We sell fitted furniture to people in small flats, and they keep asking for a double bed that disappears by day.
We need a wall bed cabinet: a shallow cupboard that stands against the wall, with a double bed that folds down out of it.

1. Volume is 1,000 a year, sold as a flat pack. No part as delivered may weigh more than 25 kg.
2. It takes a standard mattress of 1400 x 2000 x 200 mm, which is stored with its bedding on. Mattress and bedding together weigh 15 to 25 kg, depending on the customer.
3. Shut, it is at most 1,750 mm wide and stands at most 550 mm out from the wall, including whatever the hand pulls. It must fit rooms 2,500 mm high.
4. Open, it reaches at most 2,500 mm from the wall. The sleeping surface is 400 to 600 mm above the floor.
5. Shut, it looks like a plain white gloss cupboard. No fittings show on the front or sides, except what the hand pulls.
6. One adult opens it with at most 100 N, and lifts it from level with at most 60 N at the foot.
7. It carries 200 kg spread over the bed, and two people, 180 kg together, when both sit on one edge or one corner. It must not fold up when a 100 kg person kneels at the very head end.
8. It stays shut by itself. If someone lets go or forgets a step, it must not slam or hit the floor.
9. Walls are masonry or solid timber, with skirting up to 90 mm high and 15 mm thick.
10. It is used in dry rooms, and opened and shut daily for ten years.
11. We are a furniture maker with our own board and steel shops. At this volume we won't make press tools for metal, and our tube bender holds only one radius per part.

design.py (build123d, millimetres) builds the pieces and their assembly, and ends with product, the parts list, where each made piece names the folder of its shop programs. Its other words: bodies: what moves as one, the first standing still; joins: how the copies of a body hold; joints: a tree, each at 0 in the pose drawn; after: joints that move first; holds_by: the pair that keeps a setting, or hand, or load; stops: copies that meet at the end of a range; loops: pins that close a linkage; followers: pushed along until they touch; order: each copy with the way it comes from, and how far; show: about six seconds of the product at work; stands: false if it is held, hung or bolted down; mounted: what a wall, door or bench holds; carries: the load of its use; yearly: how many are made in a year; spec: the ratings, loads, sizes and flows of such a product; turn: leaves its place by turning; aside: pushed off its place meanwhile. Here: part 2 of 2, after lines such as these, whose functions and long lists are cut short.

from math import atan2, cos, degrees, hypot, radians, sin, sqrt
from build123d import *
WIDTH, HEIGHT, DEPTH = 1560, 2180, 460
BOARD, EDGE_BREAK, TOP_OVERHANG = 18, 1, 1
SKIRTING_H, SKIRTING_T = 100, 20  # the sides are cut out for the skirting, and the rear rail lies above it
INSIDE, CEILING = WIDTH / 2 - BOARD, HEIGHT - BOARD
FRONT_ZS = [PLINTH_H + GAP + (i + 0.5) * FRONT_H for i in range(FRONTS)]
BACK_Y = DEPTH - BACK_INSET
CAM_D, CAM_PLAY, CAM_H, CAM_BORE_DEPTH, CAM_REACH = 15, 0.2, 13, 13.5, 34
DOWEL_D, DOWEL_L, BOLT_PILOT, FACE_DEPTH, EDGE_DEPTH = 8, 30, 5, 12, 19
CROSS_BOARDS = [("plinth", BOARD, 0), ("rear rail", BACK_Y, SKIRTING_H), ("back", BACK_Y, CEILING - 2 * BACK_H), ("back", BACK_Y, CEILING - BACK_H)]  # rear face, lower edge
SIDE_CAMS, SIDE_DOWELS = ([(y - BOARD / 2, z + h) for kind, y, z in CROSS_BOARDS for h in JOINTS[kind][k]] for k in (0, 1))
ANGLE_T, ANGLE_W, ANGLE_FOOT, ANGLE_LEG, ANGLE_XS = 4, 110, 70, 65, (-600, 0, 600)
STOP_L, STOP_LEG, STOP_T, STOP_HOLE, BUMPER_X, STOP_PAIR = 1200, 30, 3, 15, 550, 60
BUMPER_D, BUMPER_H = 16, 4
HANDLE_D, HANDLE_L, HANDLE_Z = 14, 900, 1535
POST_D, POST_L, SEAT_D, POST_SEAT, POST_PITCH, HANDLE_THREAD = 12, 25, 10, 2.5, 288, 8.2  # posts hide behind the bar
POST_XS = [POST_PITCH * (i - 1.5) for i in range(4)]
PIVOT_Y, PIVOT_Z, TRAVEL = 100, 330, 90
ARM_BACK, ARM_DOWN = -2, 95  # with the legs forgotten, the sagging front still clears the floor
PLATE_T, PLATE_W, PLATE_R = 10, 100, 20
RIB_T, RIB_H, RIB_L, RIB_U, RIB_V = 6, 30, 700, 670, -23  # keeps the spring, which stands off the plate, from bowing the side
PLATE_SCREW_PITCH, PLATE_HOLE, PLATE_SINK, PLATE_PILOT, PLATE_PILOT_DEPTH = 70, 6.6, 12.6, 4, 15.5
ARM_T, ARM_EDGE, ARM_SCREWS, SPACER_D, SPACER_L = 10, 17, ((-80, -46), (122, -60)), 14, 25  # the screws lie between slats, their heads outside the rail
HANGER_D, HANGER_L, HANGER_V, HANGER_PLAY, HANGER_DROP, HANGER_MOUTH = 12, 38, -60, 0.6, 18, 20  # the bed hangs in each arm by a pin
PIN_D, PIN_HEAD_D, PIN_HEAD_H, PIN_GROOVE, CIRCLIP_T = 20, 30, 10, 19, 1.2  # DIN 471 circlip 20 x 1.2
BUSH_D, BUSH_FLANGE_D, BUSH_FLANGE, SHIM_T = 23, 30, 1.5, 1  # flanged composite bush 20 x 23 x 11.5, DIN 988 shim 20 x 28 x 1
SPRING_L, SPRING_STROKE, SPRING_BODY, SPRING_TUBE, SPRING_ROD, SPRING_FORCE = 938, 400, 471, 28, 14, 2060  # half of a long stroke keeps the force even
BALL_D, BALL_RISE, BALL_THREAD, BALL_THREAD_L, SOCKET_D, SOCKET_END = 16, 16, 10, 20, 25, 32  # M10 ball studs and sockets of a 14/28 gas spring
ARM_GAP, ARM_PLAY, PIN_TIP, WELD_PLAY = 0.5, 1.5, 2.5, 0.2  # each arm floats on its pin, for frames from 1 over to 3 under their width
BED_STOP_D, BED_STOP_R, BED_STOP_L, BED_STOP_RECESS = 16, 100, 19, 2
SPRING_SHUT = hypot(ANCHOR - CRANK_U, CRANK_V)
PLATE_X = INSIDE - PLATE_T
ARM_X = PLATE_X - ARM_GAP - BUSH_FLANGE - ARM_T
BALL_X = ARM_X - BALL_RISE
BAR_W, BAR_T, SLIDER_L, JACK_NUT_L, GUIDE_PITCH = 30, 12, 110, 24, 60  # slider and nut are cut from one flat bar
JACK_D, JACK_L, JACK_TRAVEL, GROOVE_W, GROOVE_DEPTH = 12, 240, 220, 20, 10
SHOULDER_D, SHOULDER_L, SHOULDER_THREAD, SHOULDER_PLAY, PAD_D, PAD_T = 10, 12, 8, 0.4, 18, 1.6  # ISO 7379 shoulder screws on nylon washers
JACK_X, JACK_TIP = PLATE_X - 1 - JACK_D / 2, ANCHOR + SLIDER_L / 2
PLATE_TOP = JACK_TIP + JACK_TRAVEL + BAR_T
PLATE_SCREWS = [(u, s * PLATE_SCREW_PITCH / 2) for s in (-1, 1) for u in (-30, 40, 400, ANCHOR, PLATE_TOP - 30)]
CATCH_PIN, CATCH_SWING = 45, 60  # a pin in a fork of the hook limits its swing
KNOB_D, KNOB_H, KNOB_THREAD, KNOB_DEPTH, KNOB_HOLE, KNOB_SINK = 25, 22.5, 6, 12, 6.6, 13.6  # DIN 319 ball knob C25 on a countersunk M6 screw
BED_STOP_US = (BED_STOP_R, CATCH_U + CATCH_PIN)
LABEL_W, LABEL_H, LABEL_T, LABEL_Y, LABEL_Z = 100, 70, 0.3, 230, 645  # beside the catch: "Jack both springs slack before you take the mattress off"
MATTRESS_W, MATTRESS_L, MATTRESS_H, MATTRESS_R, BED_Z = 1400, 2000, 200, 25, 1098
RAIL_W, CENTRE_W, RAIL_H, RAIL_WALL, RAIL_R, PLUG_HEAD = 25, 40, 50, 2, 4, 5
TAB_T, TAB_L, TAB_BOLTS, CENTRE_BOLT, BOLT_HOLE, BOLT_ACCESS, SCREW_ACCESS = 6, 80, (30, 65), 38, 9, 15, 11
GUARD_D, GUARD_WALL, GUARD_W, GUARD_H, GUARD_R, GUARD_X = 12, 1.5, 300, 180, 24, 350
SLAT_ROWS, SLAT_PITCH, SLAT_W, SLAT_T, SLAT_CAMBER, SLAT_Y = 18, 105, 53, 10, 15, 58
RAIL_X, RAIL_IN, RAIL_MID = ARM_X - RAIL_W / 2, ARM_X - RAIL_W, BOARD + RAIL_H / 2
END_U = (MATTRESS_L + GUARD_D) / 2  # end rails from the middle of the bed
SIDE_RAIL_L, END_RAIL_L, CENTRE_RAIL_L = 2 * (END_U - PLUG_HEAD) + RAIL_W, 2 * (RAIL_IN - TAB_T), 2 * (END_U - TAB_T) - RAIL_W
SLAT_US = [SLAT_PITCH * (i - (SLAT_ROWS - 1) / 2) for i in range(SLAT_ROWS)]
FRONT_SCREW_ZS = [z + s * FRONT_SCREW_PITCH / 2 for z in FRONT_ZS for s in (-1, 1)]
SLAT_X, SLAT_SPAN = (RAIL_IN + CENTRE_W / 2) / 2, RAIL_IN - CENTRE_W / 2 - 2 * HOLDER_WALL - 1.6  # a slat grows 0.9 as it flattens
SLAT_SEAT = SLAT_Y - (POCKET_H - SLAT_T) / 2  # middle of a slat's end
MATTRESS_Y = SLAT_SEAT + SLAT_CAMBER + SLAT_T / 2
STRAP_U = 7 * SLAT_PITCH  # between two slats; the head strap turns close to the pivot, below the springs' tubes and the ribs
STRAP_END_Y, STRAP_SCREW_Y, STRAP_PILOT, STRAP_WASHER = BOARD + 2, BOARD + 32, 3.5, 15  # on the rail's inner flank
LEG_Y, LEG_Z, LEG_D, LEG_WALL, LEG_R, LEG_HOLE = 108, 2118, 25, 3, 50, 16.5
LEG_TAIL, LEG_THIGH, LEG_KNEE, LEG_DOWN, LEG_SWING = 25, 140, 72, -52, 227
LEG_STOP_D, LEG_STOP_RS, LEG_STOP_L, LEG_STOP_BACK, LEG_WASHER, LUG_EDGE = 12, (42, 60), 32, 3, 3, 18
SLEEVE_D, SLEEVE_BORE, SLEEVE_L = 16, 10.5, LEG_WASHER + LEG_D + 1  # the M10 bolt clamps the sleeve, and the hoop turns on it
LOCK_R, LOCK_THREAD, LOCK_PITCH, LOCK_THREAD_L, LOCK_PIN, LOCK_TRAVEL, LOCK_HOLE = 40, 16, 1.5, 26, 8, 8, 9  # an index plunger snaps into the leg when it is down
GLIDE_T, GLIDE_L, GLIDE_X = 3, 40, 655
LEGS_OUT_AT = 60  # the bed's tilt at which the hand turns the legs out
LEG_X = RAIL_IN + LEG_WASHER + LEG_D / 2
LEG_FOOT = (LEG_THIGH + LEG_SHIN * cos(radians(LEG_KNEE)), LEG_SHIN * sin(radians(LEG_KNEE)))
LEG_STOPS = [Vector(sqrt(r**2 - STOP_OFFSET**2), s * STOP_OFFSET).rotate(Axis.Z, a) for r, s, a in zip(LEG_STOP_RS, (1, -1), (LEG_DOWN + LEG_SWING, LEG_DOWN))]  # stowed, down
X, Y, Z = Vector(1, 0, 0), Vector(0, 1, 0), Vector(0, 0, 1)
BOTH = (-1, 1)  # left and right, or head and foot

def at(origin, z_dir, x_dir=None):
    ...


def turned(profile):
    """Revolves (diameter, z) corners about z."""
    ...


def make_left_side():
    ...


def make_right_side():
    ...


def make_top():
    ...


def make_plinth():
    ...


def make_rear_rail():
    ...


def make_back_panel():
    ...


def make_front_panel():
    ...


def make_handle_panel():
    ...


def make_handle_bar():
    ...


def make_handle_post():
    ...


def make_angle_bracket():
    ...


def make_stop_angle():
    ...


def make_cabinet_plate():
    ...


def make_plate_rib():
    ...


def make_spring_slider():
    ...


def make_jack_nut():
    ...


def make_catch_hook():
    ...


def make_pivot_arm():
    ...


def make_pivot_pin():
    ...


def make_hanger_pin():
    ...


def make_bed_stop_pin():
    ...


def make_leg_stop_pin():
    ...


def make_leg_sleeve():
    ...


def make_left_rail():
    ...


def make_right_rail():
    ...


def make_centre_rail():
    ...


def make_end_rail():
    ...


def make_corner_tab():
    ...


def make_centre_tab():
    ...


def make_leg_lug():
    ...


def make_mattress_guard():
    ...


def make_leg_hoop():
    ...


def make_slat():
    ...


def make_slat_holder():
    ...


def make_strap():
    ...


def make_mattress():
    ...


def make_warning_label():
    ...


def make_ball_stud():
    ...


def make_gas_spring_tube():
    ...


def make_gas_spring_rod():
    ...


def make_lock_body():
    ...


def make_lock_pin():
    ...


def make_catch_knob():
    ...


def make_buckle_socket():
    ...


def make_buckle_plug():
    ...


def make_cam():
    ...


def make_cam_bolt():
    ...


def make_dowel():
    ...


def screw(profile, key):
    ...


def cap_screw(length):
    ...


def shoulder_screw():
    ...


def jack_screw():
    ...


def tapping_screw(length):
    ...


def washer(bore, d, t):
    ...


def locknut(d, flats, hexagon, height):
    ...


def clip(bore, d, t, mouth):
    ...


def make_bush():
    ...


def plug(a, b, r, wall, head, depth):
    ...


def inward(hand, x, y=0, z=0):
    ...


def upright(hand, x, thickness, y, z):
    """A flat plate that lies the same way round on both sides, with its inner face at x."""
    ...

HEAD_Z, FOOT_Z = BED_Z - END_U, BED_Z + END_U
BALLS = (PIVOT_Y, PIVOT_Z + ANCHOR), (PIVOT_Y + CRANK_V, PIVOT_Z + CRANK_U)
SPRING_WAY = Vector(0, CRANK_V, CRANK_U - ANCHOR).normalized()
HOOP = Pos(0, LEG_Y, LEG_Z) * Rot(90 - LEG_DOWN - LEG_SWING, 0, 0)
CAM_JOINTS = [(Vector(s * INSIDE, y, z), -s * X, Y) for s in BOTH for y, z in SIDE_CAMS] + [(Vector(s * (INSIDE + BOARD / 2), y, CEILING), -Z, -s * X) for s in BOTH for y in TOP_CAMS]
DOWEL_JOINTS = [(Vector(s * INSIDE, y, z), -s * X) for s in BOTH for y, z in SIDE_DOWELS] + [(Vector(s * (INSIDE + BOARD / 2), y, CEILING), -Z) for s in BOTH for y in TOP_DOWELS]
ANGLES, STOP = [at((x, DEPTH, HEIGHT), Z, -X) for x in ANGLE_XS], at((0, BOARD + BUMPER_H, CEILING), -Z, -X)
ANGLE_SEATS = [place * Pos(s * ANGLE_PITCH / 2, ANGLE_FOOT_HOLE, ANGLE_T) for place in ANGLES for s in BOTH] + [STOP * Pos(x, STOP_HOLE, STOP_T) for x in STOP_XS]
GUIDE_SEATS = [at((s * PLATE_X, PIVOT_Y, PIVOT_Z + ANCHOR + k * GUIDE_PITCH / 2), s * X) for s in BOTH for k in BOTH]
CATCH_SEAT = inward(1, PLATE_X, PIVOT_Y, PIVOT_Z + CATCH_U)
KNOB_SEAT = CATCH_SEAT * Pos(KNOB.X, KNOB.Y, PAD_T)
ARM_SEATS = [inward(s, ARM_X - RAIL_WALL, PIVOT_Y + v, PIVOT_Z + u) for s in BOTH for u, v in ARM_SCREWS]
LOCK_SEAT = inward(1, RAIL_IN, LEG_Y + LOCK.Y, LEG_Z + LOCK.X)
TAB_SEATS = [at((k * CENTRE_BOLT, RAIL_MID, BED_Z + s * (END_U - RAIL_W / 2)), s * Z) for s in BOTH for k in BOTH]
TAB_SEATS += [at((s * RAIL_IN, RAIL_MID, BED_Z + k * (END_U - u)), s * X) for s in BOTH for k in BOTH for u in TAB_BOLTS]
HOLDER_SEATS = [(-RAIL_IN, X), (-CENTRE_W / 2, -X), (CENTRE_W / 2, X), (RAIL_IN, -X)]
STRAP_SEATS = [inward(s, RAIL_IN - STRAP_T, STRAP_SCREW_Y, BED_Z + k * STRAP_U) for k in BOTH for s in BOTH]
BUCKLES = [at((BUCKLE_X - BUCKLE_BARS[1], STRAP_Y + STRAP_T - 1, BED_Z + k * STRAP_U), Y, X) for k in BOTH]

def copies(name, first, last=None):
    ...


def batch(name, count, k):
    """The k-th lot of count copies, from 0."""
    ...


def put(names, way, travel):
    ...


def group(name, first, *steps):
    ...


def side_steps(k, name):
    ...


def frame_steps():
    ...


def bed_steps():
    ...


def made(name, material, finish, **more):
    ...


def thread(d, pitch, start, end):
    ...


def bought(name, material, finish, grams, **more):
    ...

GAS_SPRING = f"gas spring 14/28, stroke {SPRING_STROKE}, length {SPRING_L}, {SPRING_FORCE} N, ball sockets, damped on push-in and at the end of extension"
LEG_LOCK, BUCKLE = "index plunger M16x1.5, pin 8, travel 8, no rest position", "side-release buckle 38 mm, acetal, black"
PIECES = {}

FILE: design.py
for names, material, finish in [
    (["Left side", "Right side", "Top", "Plinth", "Rear rail", "Back panel", "Front panel", "Handle panel"], "MDF", "white gloss paint"),
    (["Left rail", "Right rail", "Centre rail", "End rail", "Corner tab", "Centre tab", "Leg lug", "Leg stop pin", "Hanger pin", "Mattress guard", "Leg hoop"], "structural steel S355", "black paint"),
    (["Cabinet plate", "Plate rib", "Spring slider", "Jack nut", "Catch hook", "Pivot arm", "Bed stop pin", "Leg sleeve"], "structural steel S355", "zinc steel"),
    (["Angle bracket", "Stop angle"], "mild steel S235", "zinc steel"),
    (["Pivot pin"], "steel C45", "zinc steel"), (["Handle bar", "Handle post"], "aluminium 6063-T6", "aluminium"),
    (["Slat"], "beech", "beech"), (["Slat holder"], "PP", "black plastic"), (["Strap"], "fabric", "dark grey fabric"),
]:
    for name in names:
        PIECES |= made(name, material, finish)

N_CAMS, N_DOWELS = 2 * len(SIDE_CAMS), 2 * len(SIDE_DOWELS)

BED = {"Front panel": 3, "Handle panel": 1, "Handle bar": 1, "Handle post": 4, "Handle screw": 4, "Front screw": 3 * len(FRONT_SCREW_ZS),
       "Left rail": 1, "Right rail": 1, "Centre rail": 1, "End rail": 2, "Corner tab": 2, "Centre tab": 2, "Leg lug": 2, "Leg stop pin": 4, "Rail plug": 4,
       "Frame bolt": len(TAB_SEATS), "Frame nut": len(TAB_SEATS), "Mattress guard": 4, "Slat": 2 * SLAT_ROWS, "Slat holder": 4 * SLAT_ROWS, "Mattress": 1,
       "Strap": 4, "Strap screw": 4, "Strap washer": 4, "Buckle socket": 2, "Buckle plug": 2, "Hanger pin": 2, "Pivot arm": 2, "Pivot bush": 2, "Arm screw": 4, "Arm spacer": 4,
       "Lock body": 1, "Lock nut": 1, "Leg bolt": 2, "Leg nut": 2, "Leg washer": 2, "Bolt washer": 2, "Leg sleeve": 2}

product = {
    "name": "Fold-down wall bed",
    "yearly": 1000,
    "pieces": PIECES | {
        "Gas spring tube": bought(GAS_SPRING, "mild steel S235", "black paint", 540),
        "Gas spring rod": bought(GAS_SPRING, "steel C35", "chrome", 600),
        "Ball stud": bought(GAS_SPRING, "zinc steel", "zinc steel", 38, threads=thread(BALL_THREAD, 1.5, 0, -BALL_THREAD_L)),  # set with threadlocker
        "Jack screw": {"bought": f"ISO4017 M{JACK_D}x{JACK_L}"},  # greased, and wound in until the slider meets the end of its slot
        "Shoulder screw": bought("shoulder screw 10 x 12, M8, ISO 7379, 12.9", "alloy steel 12.9", "blackened steel", 22, threads=thread(SHOULDER_THREAD, 1.25, 0, -13)),  # set with threadlocker
        "Slide washer": bought("plastic washer M10, 10.5 x 18 x 1.6, nylon", "PA6", "white plastic", 0.3),
        "Catch knob": bought("ball knob DIN 319 C25, M6, black", "phenolic plastic", "polished black plastic", 10.8,
                             threads=[{"male": False, "d": KNOB_THREAD, "pitch": 1, "from": [0, 0, 0], "to": [0, 0, KNOB_DEPTH - 1]}]),
        "Knob screw": {"bought": "ISO10642 M6x20"},  # set with threadlocker
        "Lock body": bought(LEG_LOCK, "zinc steel", "zinc steel", 35, threads=thread(LOCK_THREAD, LOCK_PITCH, -1, -LOCK_THREAD_L)),
        "Lock pin": bought(LEG_LOCK, "steel pin, blackened, with a pa6 knob", "black", 35), "Lock nut": {"bought": "ISO4035 M16x1.5"},
        "Buckle socket": bought(BUCKLE, "pom", "black plastic", 6.4), "Buckle plug": bought(BUCKLE, "pom", "black plastic", 5.6),
        "Pivot bush": bought("flanged composite bush 20 x 23 x 11.5, flange 30", "mild steel strip with sintered bronze and PTFE lining", "tin-plated steel", 12),
        "Shim": bought("shim ring 20 x 28 x 1, steel, DIN 988", "steel strip, cold rolled", "steel", 2.4),
        "Circlip": bought("shaft circlip DIN 471 20 x 1.2, groove 19 x 1.3", "spring steel", "blackened spring steel", 1.3),
        "Cam": bought("cabinet cam fitting 15 x 13, board 18, for bolt 24 or 34, zinc", "zinc", "zinc", 7.9),
        "Cam bolt": bought("cam connector bolt 34, wood thread, 5 mm hole, for 15 mm cam", "zinc steel", "zinc steel", 8.7, threads=thread(6.2, -2.2, 0, -11)),
        "Dowel": bought("wood dowel 8 x 30, beech, plain", "beech", "beech", 1),
        "Rail plug": bought("tube end plug or cap, plug for tube 50 x 25 x 1-2.5", "polyethylene", "black plastic", 8),
        "Leg plug": bought("tube end plug or cap, plug for tube dia. 25 x 3", "polyethylene", "black plastic", 3),
        "Floor glide": bought("clip-on floor glide for tube dia. 25", "polyethylene", "black plastic", 8),
        "Mattress": bought("foam mattress 1400 x 2000 x 200", "foam", "#e8e4da fabric", 20000, prop=True),  # the springs are set for its weight
        "Bumper": {"bought": f"FOOT {BUMPER_D}x{BUMPER_H}"},
        "Warning label": bought(f"printed warning label {LABEL_W} x {LABEL_H}, self-adhesive vinyl", "PVC", "yellow plastic", 3),
        "Plate screw": {"bought": "WOOD 6x25"}, "Angle screw": {"bought": "TAPPING 4.2x16"}, "Front screw": {"bought": "TAPPING 4.2x16"},
        "Strap screw": {"bought": "TAPPING 4.2x13"}, "Strap washer": bought("large or penny washer ISO7093 M5, 15 x 1, zinc steel", "mild steel", "zinc steel", 1.2),
        "Handle screw": bought("furniture handle screw M4 x 50, wide flat head", "zinc steel", "zinc steel", 5, threads=thread(4, 0.7, 0, -50)),
        "Arm screw": {"bought": "ISO4762 M8x35"},  # set with threadlocker
        "Arm spacer": bought("round spacer M8 x 25, bore 8.4, outside 14, steel", "mild steel", "zinc steel", 19),
        "Frame bolt": {"bought": "ISO4762 M8x20"}, "Frame nut": {"bought": "ISO7040 M8"},
        "Leg bolt": {"bought": "ISO7380 M10x50"}, "Leg nut": {"bought": "ISO7040 M10"}, "Leg washer": {"bought": "NYLON M16"}, "Bolt washer": {"bought": "ISO7089 M10"}},
    "bodies": {"cabinet": ["Left side-1"],
               "bed": [copy for name, count in BED.items() for copy in copies(name, 1, count)] + ["Ball stud-2", "Ball stud-4"],
               "legs": ["Leg hoop-1", *copies("Leg plug", 1, 2), *copies("Floor glide", 1, 2)], "catch": ["Catch hook-1", "Catch knob-1", "Knob screw-1"], "leg lock": ["Lock pin-1"],
               **{f"{part} {n}": [f"Gas spring {part}-{n}"] for n in (1, 2) for part in ("tube", "rod")}},
    "joins": [  # all welds are MIG
        ["Warning label-1", "Right side-1", "glue"],
        *[join for n in (1, 2) for join in (
            [f"Pivot pin-{n}", f"Cabinet plate-{n}", "press"], [f"Pivot bush-{n}", f"Pivot arm-{n}", "press"],
            *[[copy, f"Cabinet plate-{n}", "weld"] for copy in (*batch("Bed stop pin", 2, n - 1), f"Plate rib-{n}", f"Jack nut-{n}")],  # the rib is stitched
            [f"Hanger pin-{n}", ("Left rail-1", "Right rail-1")[n - 1], "weld"],
            [f"Centre tab-{n}", "Centre rail-1", "weld"], [f"Corner tab-{n}", "End rail-1", "weld"], [f"Leg lug-{n}", "End rail-2", "weld"],
            [f"Leg plug-{n}", "Leg hoop-1", "press"], [f"Floor glide-{n}", "Leg hoop-1", "snap"], [f"Circlip-{n}", f"Pivot pin-{n}", "snap"],
            [f"Bumper-{n}", "Stop angle-1", "glue"], [f"Strap-{2 * n - 1}", f"Buckle socket-{n}", "sew"])],
        *[join for k in range(4) for join in (
            [f"Leg stop pin-{k + 1}", f"Leg lug-{k // 2 + 1}", "weld"], [f"Mattress guard-{k + 1}", f"End rail-{k // 2 + 1}", "weld"],
            [f"Rail plug-{k + 1}", ("Left rail-1", "Right rail-1")[k // 2], "press"])],
        *[[holder, f"{name} rail-1", "snap"] for k, name in enumerate(("Left", "Centre", "Centre", "Right")) for holder in batch("Slat holder", SLAT_ROWS, k)]],
    "joints": [
        {"name": "fold", "type": "hinge", "on": "cabinet", "moves": "bed", "at": [0, PIVOT_Y, PIVOT_Z], "axis": [1, 0, 0], "range": [0, ARM_DOWN],  # the legs end it at 90
         "holds_by": "hand"},  # the springs press it shut, the catch holds it down, and the hand guides it between
        {"name": "catch", "type": "hinge", "on": "cabinet", "moves": "catch", "at": list(CATCH_SEAT.position), "axis": [1, 0, 0], "range": [0, CATCH_SWING],
         "after": {"fold": TRAVEL}},  # its weight keeps it on either stop; while the bed is shut, the rail keeps it set
        {"name": "legs", "type": "hinge", "on": "bed", "moves": "legs", "at": [0, LEG_Y, LEG_Z], "axis": [1, 0, 0], "range": [0, LEG_SWING], "after": {"fold": LEGS_OUT_AT},
         "holds_by": "hand"},  # its weight keeps it on the stowed stops; down, it stands past centre on the others, and the lock keeps it there
        {"name": "leg lock", "type": "slide", "on": "bed", "moves": "leg lock", "at": list(LOCK_SEAT.position), "axis": [-1, 0, 0], "range": [0, LOCK_TRAVEL]},
        *[joint for n, s in zip((1, 2), BOTH) for joint in (
            {"name": f"swing {n}", "type": "hinge", "on": "cabinet", "moves": f"tube {n}", "at": [s * BALL_X, *BALLS[0]], "axis": [1, 0, 0]},
            {"name": f"stroke {n}", "type": "slide", "on": f"tube {n}", "moves": f"rod {n}", "at": [s * BALL_X, *BALLS[1]], "axis": list(SPRING_WAY),
             "range": [SPRING_L - SPRING_SHUT - SPRING_STROKE, SPRING_L - SPRING_SHUT]})]],
    "loops": [{"between": [f"rod {n}", "bed"], "at": [s * BALL_X, *BALLS[1]], "axis": [1, 0, 0]} for n, s in zip((1, 2), BOTH)],

    "followers": [{"joint": "catch", "between": ["Catch hook-1", "Pivot arm-2"], "toward": -1}, {"joint": "leg lock", "between": ["Lock pin-1", "Leg hoop-1"], "toward": -1}],
    "stops": [{"joint": "fold", "at": 0, "between": ["Front panel-3", "Bumper-1"]}, {"joint": "fold", "at": ARM_DOWN, "between": ["Pivot arm-1", "Bed stop pin-1"]},
              {"joint": "legs", "at": 0, "between": ["Leg hoop-1", "Leg stop pin-1"]}, {"joint": "legs", "at": LEG_SWING, "between": ["Leg hoop-1", "Leg stop pin-2"]},
              *[{"joint": "catch", "at": end, "between": ["Catch hook-1", "Bed stop pin-4"]} for end in (0, CATCH_SWING)]],

    # The cabinet is anchored first. The bed is carried in level, and its hanger pins go up into the arms' slots and back. It rests on them and on its legs
    # while the arm screws go in from above, between the slats. Only then are the slack springs clipped on. The mattress comes next, and the jacks are wound in last.
    "order": [
        group("catch", "Catch hook-1", put("Knob screw-1", X, 30), put("Catch knob-1", -X, 20)),
        *side_steps(0, "Left"), *side_steps(1, "Right"),
        group("top", "Top-1", put(copies("Cam bolt", N_CAMS + 1, len(CAM_JOINTS)) + copies("Dowel", N_DOWELS + 1, len(DOWEL_JOINTS)) + ["Stop angle-1"], -Z, 30),
              put(copies("Angle screw", 7, len(ANGLE_SEATS)), -Z, 30), put(copies("Bumper", 1, 2), -Y, 10), put(copies("Angle bracket", 1, 3), Z, 10), put(copies("Angle screw", 1, 6), Z, 30)),
        group("handle panel", "Handle panel-1", put(copies("Handle post", 1, 4), -Y, 10), put("Handle bar-1", -Y, 20), put(copies("Handle screw", 1, 4), Y, 60)),
        group("legs", "Leg hoop-1", put(copies("Leg plug", 1, 2), -Plane(HOOP).y_dir, 20), put(copies("Floor glide", 1, 2), Plane(HOOP).y_dir, 40)),
        *frame_steps(), group("bed", "@centre rail", *bed_steps()),
        {"put": ["@Left side"]}, put(["Plinth-1", "Rear rail-1", "Back panel-1"], X, 50), put("Back panel-2", X, 50), put("@Right side", X, 60), put(copies("Cam", 1, N_CAMS), Y, 20),
        put("@top", Z, 50), put(copies("Cam", N_CAMS + 1, N_CAMS + 2), X, 20), put(copies("Cam", N_CAMS + 3, N_CAMS + 4), -X, 20),
        {"put": ["@bed"], "turn": {"at": [0, PIVOT_Y + HANGER_V, PIVOT_Z], "axis": [1, 0, 0], "angle": 8}, "path": [[0, 0, HANGER_DROP], [0, -DEPTH, 0]]},
        *[{"put": batch(name, 2, k), "path": [[-s * 40, 0, 0], [0, DEPTH, 0]], "aside": {"Mattress-1": [0, 0, 400]}} for k, s in enumerate(BOTH) for name in ("Arm spacer", "Arm screw")]],
    "show": [{"move": {"fold": LEGS_OUT_AT}, "seconds": 2}, {"move": {"legs": LEG_SWING}, "seconds": 2}, {"move": {"fold": TRAVEL}, "seconds": 2}],
    "stands": False,
    "mounted": copies("Angle bracket", 1, 3),  # the open bed would tip the cabinet: six 6 mm anchors that suit the wall hold it
    "carries": [{"on": copies("Slat", 1, 2 * SLAT_ROWS), "newtons": 2000, "way": [0, -1, 0]}],  # 200 kg, borne only when open on the legs, where this way is down
    "spec": {"size": [WIDTH, DEPTH + POST_L - POST_SEAT + HANDLE_D, HEIGHT + ANGLE_LEG], "loads": [{"on": "Handle bar-1", "newtons": 250, "way": [0, -1, 0]}]},
}

if __name__ == "__main__":
    front, holder, slat, cam, cam_bolt, dowel = make_front_panel(), make_slat_holder(), make_slat(), make_cam(), make_cam_bolt(), make_dowel()
    board_screw, frame_bolt, frame_nut = tapping_screw(16), cap_screw(20), locknut(8, 13, 6.8, 9.2)
    plate_screw = screw([(0.5, -25), (6, -17.8), (6, -3), (12, 0)], 4)
    knob_screw = screw([(6, -20), (6, -3.7), (13.4, 0)], 4)
    handle_screw = screw([(4, -50), (4, 0), (10, 0), (10, 1), (6, 2.5)], 2.5)
    leg_bolt = screw([(10, -50), (10, 0), (17.5, 0), (17.5, 0.8), (15.9, 2.2), (7, 5.5)], 6)
    assembly = Compound(children=[
        inward(-1, INSIDE) * make_left_side(),  # Left side-1
        inward(1, INSIDE) * make_right_side(),  # Right side-1
        at((0, 0, CEILING), -Z, X) * make_top(),  # Top-1
        at((0, BOARD, 0), Y, -X) * make_plinth(),  # Plinth-1
        at((0, BACK_Y, SKIRTING_H), Y, -X) * make_rear_rail(),  # Rear rail-1
        *[at((0, y, z), Y, -X) * make_back_panel() for kind, y, z in CROSS_BOARDS if kind == "back"],  # Back panel
        *[at(p + CAM_REACH * way + BOARD / 2 * face, face, -way) * cam for p, way, face in CAM_JOINTS],  # Cam
        *[at(p, way) * cam_bolt for p, way, face in CAM_JOINTS],  # Cam bolt
        *[at(p + (EDGE_DEPTH - DOWEL_L / 2) * way, way) * dowel for p, way in DOWEL_JOINTS],  # Dowel
        *[place * make_angle_bracket() for place in ANGLES],  # Angle bracket
        STOP * make_stop_angle(),  # Stop angle-1
        *[seat * board_screw for seat in ANGLE_SEATS],  # Angle screw
        *[STOP * at((-s * BUMPER_X, 0, STOP_HOLE), Y) * turned([(13.4, -BUMPER_H), (BUMPER_D, 0)]) for s in BOTH],  # Bumper
        *[inward(s, INSIDE, PIVOT_Y, PIVOT_Z) * make_cabinet_plate() for s in BOTH],  # Cabinet plate
        *[inward(s, PLATE_X, PIVOT_Y + v, PIVOT_Z + u) * Pos(0, 0, (12 - PLATE_SINK) / 2) * plate_screw for s in BOTH for u, v in PLATE_SCREWS],  # Plate screw
        *[inward(s, INSIDE, PIVOT_Y, PIVOT_Z) * make_pivot_pin() for s in BOTH],  # Pivot pin
        *[inward(s, INSIDE - BED_STOP_RECESS, PIVOT_Y, PIVOT_Z + u) * make_bed_stop_pin() for s in BOTH for u in BED_STOP_US],  # Bed stop pin
        *[inward(s, PLATE_X, PIVOT_Y + RIB_V, PIVOT_Z + RIB_U) * make_plate_rib() for s in BOTH],  # Plate rib
        *[inward(s, PLATE_X, *BALLS[0]) * make_spring_slider() for s in BOTH],  # Spring slider
        *[Pos(s * JACK_X, PIVOT_Y, PIVOT_Z + PLATE_TOP - BAR_T) * make_jack_nut() for s in BOTH],  # Jack nut
        *[Pos(s * JACK_X, PIVOT_Y, PIVOT_Z + JACK_TIP + JACK_L) * jack_screw() for s in BOTH],  # Jack screw
        *[seat * shoulder_screw() for seat in (*GUIDE_SEATS, CATCH_SEAT)],  # Shoulder screw
        *[seat * washer(10.5, PAD_D, PAD_T) for seat in (*[guide * Pos(0, 0, PLATE_T) for guide in GUIDE_SEATS], CATCH_SEAT)],  # Slide washer
        CATCH_SEAT * Pos(0, 0, PAD_T) * make_catch_hook(),  # Catch hook-1
        KNOB_SEAT * Pos(0, 0, ARM_T) * make_catch_knob(),  # Catch knob-1
        KNOB_SEAT * at((0, 0, (KNOB_SINK - 13.4) / 2), -Z) * knob_screw,  # Knob screw-1
        inward(1, INSIDE, LABEL_Y, LABEL_Z) * make_warning_label(),  # Warning label-1
        *[upright(s, ARM_X, ARM_T, PIVOT_Y, PIVOT_Z) * make_pivot_arm() for s in BOTH],  # Pivot arm
        *[at((s * (ARM_X + ARM_T), PIVOT_Y, PIVOT_Z), s * X) * make_bush() for s in BOTH],  # Pivot bush
        *[inward(s, ARM_X, PIVOT_Y, PIVOT_Z) * washer(PIN_D + 0.06, 28, SHIM_T) for s in BOTH],  # Shim
        *[inward(s, ARM_X - SHIM_T - ARM_PLAY, PIVOT_Y, PIVOT_Z) * clip(PIN_GROOVE, 24.5, CIRCLIP_T, 3.6) for s in BOTH],  # Circlip
        *[inward(s, ARM_X, *ball) * make_ball_stud() for s in BOTH for ball in BALLS],  # Ball stud
        *[at((s * BALL_X, *BALLS[0]), -s * X, SPRING_WAY) * make_gas_spring_tube() for s in BOTH],  # Gas spring tube
        *[at((s * BALL_X, *BALLS[1]), -s * X, SPRING_WAY) * Pos(-SPRING_L, 0, 0) * make_gas_spring_rod() for s in BOTH],  # Gas spring rod
        *[inward(s, ARM_X + ARM_T, PIVOT_Y + HANGER_V, PIVOT_Z) * make_hanger_pin() for s in BOTH],  # Hanger pin
        *[seat * washer(8.4, SPACER_D, SPACER_L) for seat in ARM_SEATS],  # Arm spacer
        *[seat * Pos(0, 0, SPACER_L) * cap_screw(35) for seat in ARM_SEATS],  # Arm screw
        at((-RAIL_X, BOARD, BED_Z), Y, Z) * make_left_rail(),  # Left rail-1
        at((RAIL_X, BOARD, BED_Z), Y, Z) * make_right_rail(),  # Right rail-1
        at((0, BOARD, BED_Z), Y, Z) * make_centre_rail(),  # Centre rail-1
        *[at((0, BOARD, BED_Z + s * END_U), Y, s * X) * make_end_rail() for s in BOTH],  # End rail
        *[at((s * RAIL_X, RAIL_MID, BED_Z + k * SIDE_RAIL_L / 2), k * Z, Y) * plug(RAIL_H, RAIL_W, RAIL_R, RAIL_WALL, PLUG_HEAD, 17) for s in BOTH for k in BOTH],  # Rail plug
        *[at((0, RAIL_MID, BED_Z + s * CENTRE_RAIL_L / 2), s * Z, X) * make_centre_tab() for s in BOTH],  # Centre tab
        *[inward(s, RAIL_IN, RAIL_MID, HEAD_Z) * make_corner_tab() for s in BOTH],  # Corner tab
        *[upright(s, RAIL_IN - TAB_T, TAB_T, RAIL_MID, FOOT_Z) * make_leg_lug() for s in BOTH],  # Leg lug
        *[seat * Pos(0, 0, RAIL_WALL) * frame_bolt for seat in TAB_SEATS],  # Frame bolt
        *[seat * Pos(0, 0, -TAB_T) * Rot(180, 0, 0) * frame_nut for seat in TAB_SEATS],  # Frame nut
        *[at((s * GUARD_X, BOARD + RAIL_WALL / 2, z), Y, X) * make_mattress_guard() for z in (HEAD_Z, FOOT_Z) for s in BOTH],  # Mattress guard
        *[at((x, SLAT_Y, BED_Z + u), way, Z) * holder for x, way in HOLDER_SEATS for u in SLAT_US],  # Slat holder
        *[Pos(s * SLAT_X, SLAT_SEAT, BED_Z + u) * slat for s in BOTH for u in SLAT_US],  # Slat
        *[at((0, BOARD, z), Y, -X) * front for z in FRONT_ZS if z != FRONT_ZS[-2]],  # Front panel
        at((0, BOARD, FRONT_ZS[-2]), Y, -X) * make_handle_panel(),  # Handle panel-1
        *[at((x, BOARD + RAIL_WALL, z), Y) * board_screw for x in (-RAIL_X, 0, RAIL_X) for z in FRONT_SCREW_ZS],  # Front screw
        at((0, POST_SEAT - POST_L - HANDLE_D / 2, HANDLE_Z), Y, X) * make_handle_bar(),  # Handle bar-1
        *[at((x, 0, HANDLE_Z), -Y) * make_handle_post() for x in POST_XS],  # Handle post
        *[at((x, BOARD, HANDLE_Z), Y) * handle_screw for x in POST_XS],  # Handle screw
        HOOP * make_leg_hoop(),  # Leg hoop-1
        *[HOOP * at((s * LEG_X, -LEG_TAIL, 0), -Y) * plug(LEG_D, LEG_D, LEG_D / 2, LEG_WALL, 4, 13) for s in BOTH],  # Leg plug
        *[HOOP * at((s * GLIDE_X - GLIDE_L / 2, *LEG_FOOT), X, -Y) * clip(LEG_D, LEG_D + 2 * GLIDE_T, GLIDE_L, LEG_D - 1.5) for s in BOTH],  # Floor glide
        *[at((s * (RAIL_IN - TAB_T - LEG_STOP_BACK), LEG_Y + stop.Y, LEG_Z + stop.X), s * X) * make_leg_stop_pin() for s in BOTH for stop in LEG_STOPS],  # Leg stop pin
        *[at((s * RAIL_IN, LEG_Y, LEG_Z), s * X) * washer(17, 30, LEG_WASHER) for s in BOTH],  # Leg washer
        *[at((s * RAIL_IN, LEG_Y, LEG_Z), s * X) * make_leg_sleeve() for s in BOTH],  # Leg sleeve
        *[at((s * (RAIL_IN + SLEEVE_L), LEG_Y, LEG_Z), s * X) * washer(10.5, 20, 2) for s in BOTH],  # Bolt washer
        *[at((s * (RAIL_IN + SLEEVE_L + 2), LEG_Y, LEG_Z), s * X) * leg_bolt for s in BOTH],  # Leg bolt
        *[inward(s, RAIL_IN - TAB_T, LEG_Y, LEG_Z) * locknut(10, 16, 8.4, 11.4) for s in BOTH],  # Leg nut
        LOCK_SEAT * Pos(0, 0, LOCK_THREAD_L) * make_lock_body(),  # Lock body-1
        LOCK_SEAT * Pos(0, 0, LOCK_THREAD_L) * make_lock_pin(),  # Lock pin-1
        LOCK_SEAT * Pos(0, 0, TAB_T) * locknut(LOCK_THREAD, 24, 8, 8),  # Lock nut-1
        Pos(0, MATTRESS_Y + MATTRESS_H / 2, BED_Z) * make_mattress(),  # Mattress-1
        *[at((0, 0, BED_Z + k * STRAP_U), s * Z, s * X) * make_strap() for k in BOTH for s in BOTH],  # Strap
        *[place * make_buckle_socket() for place in BUCKLES],  # Buckle socket
        *[place * make_buckle_plug() for place in BUCKLES],  # Buckle plug
        *[seat * washer(5.3, STRAP_WASHER, 1) for seat in STRAP_SEATS],  # Strap washer
        *[seat * Pos(0, 0, 1) * tapping_screw(13) for seat in STRAP_SEATS],  # Strap screw
    ])
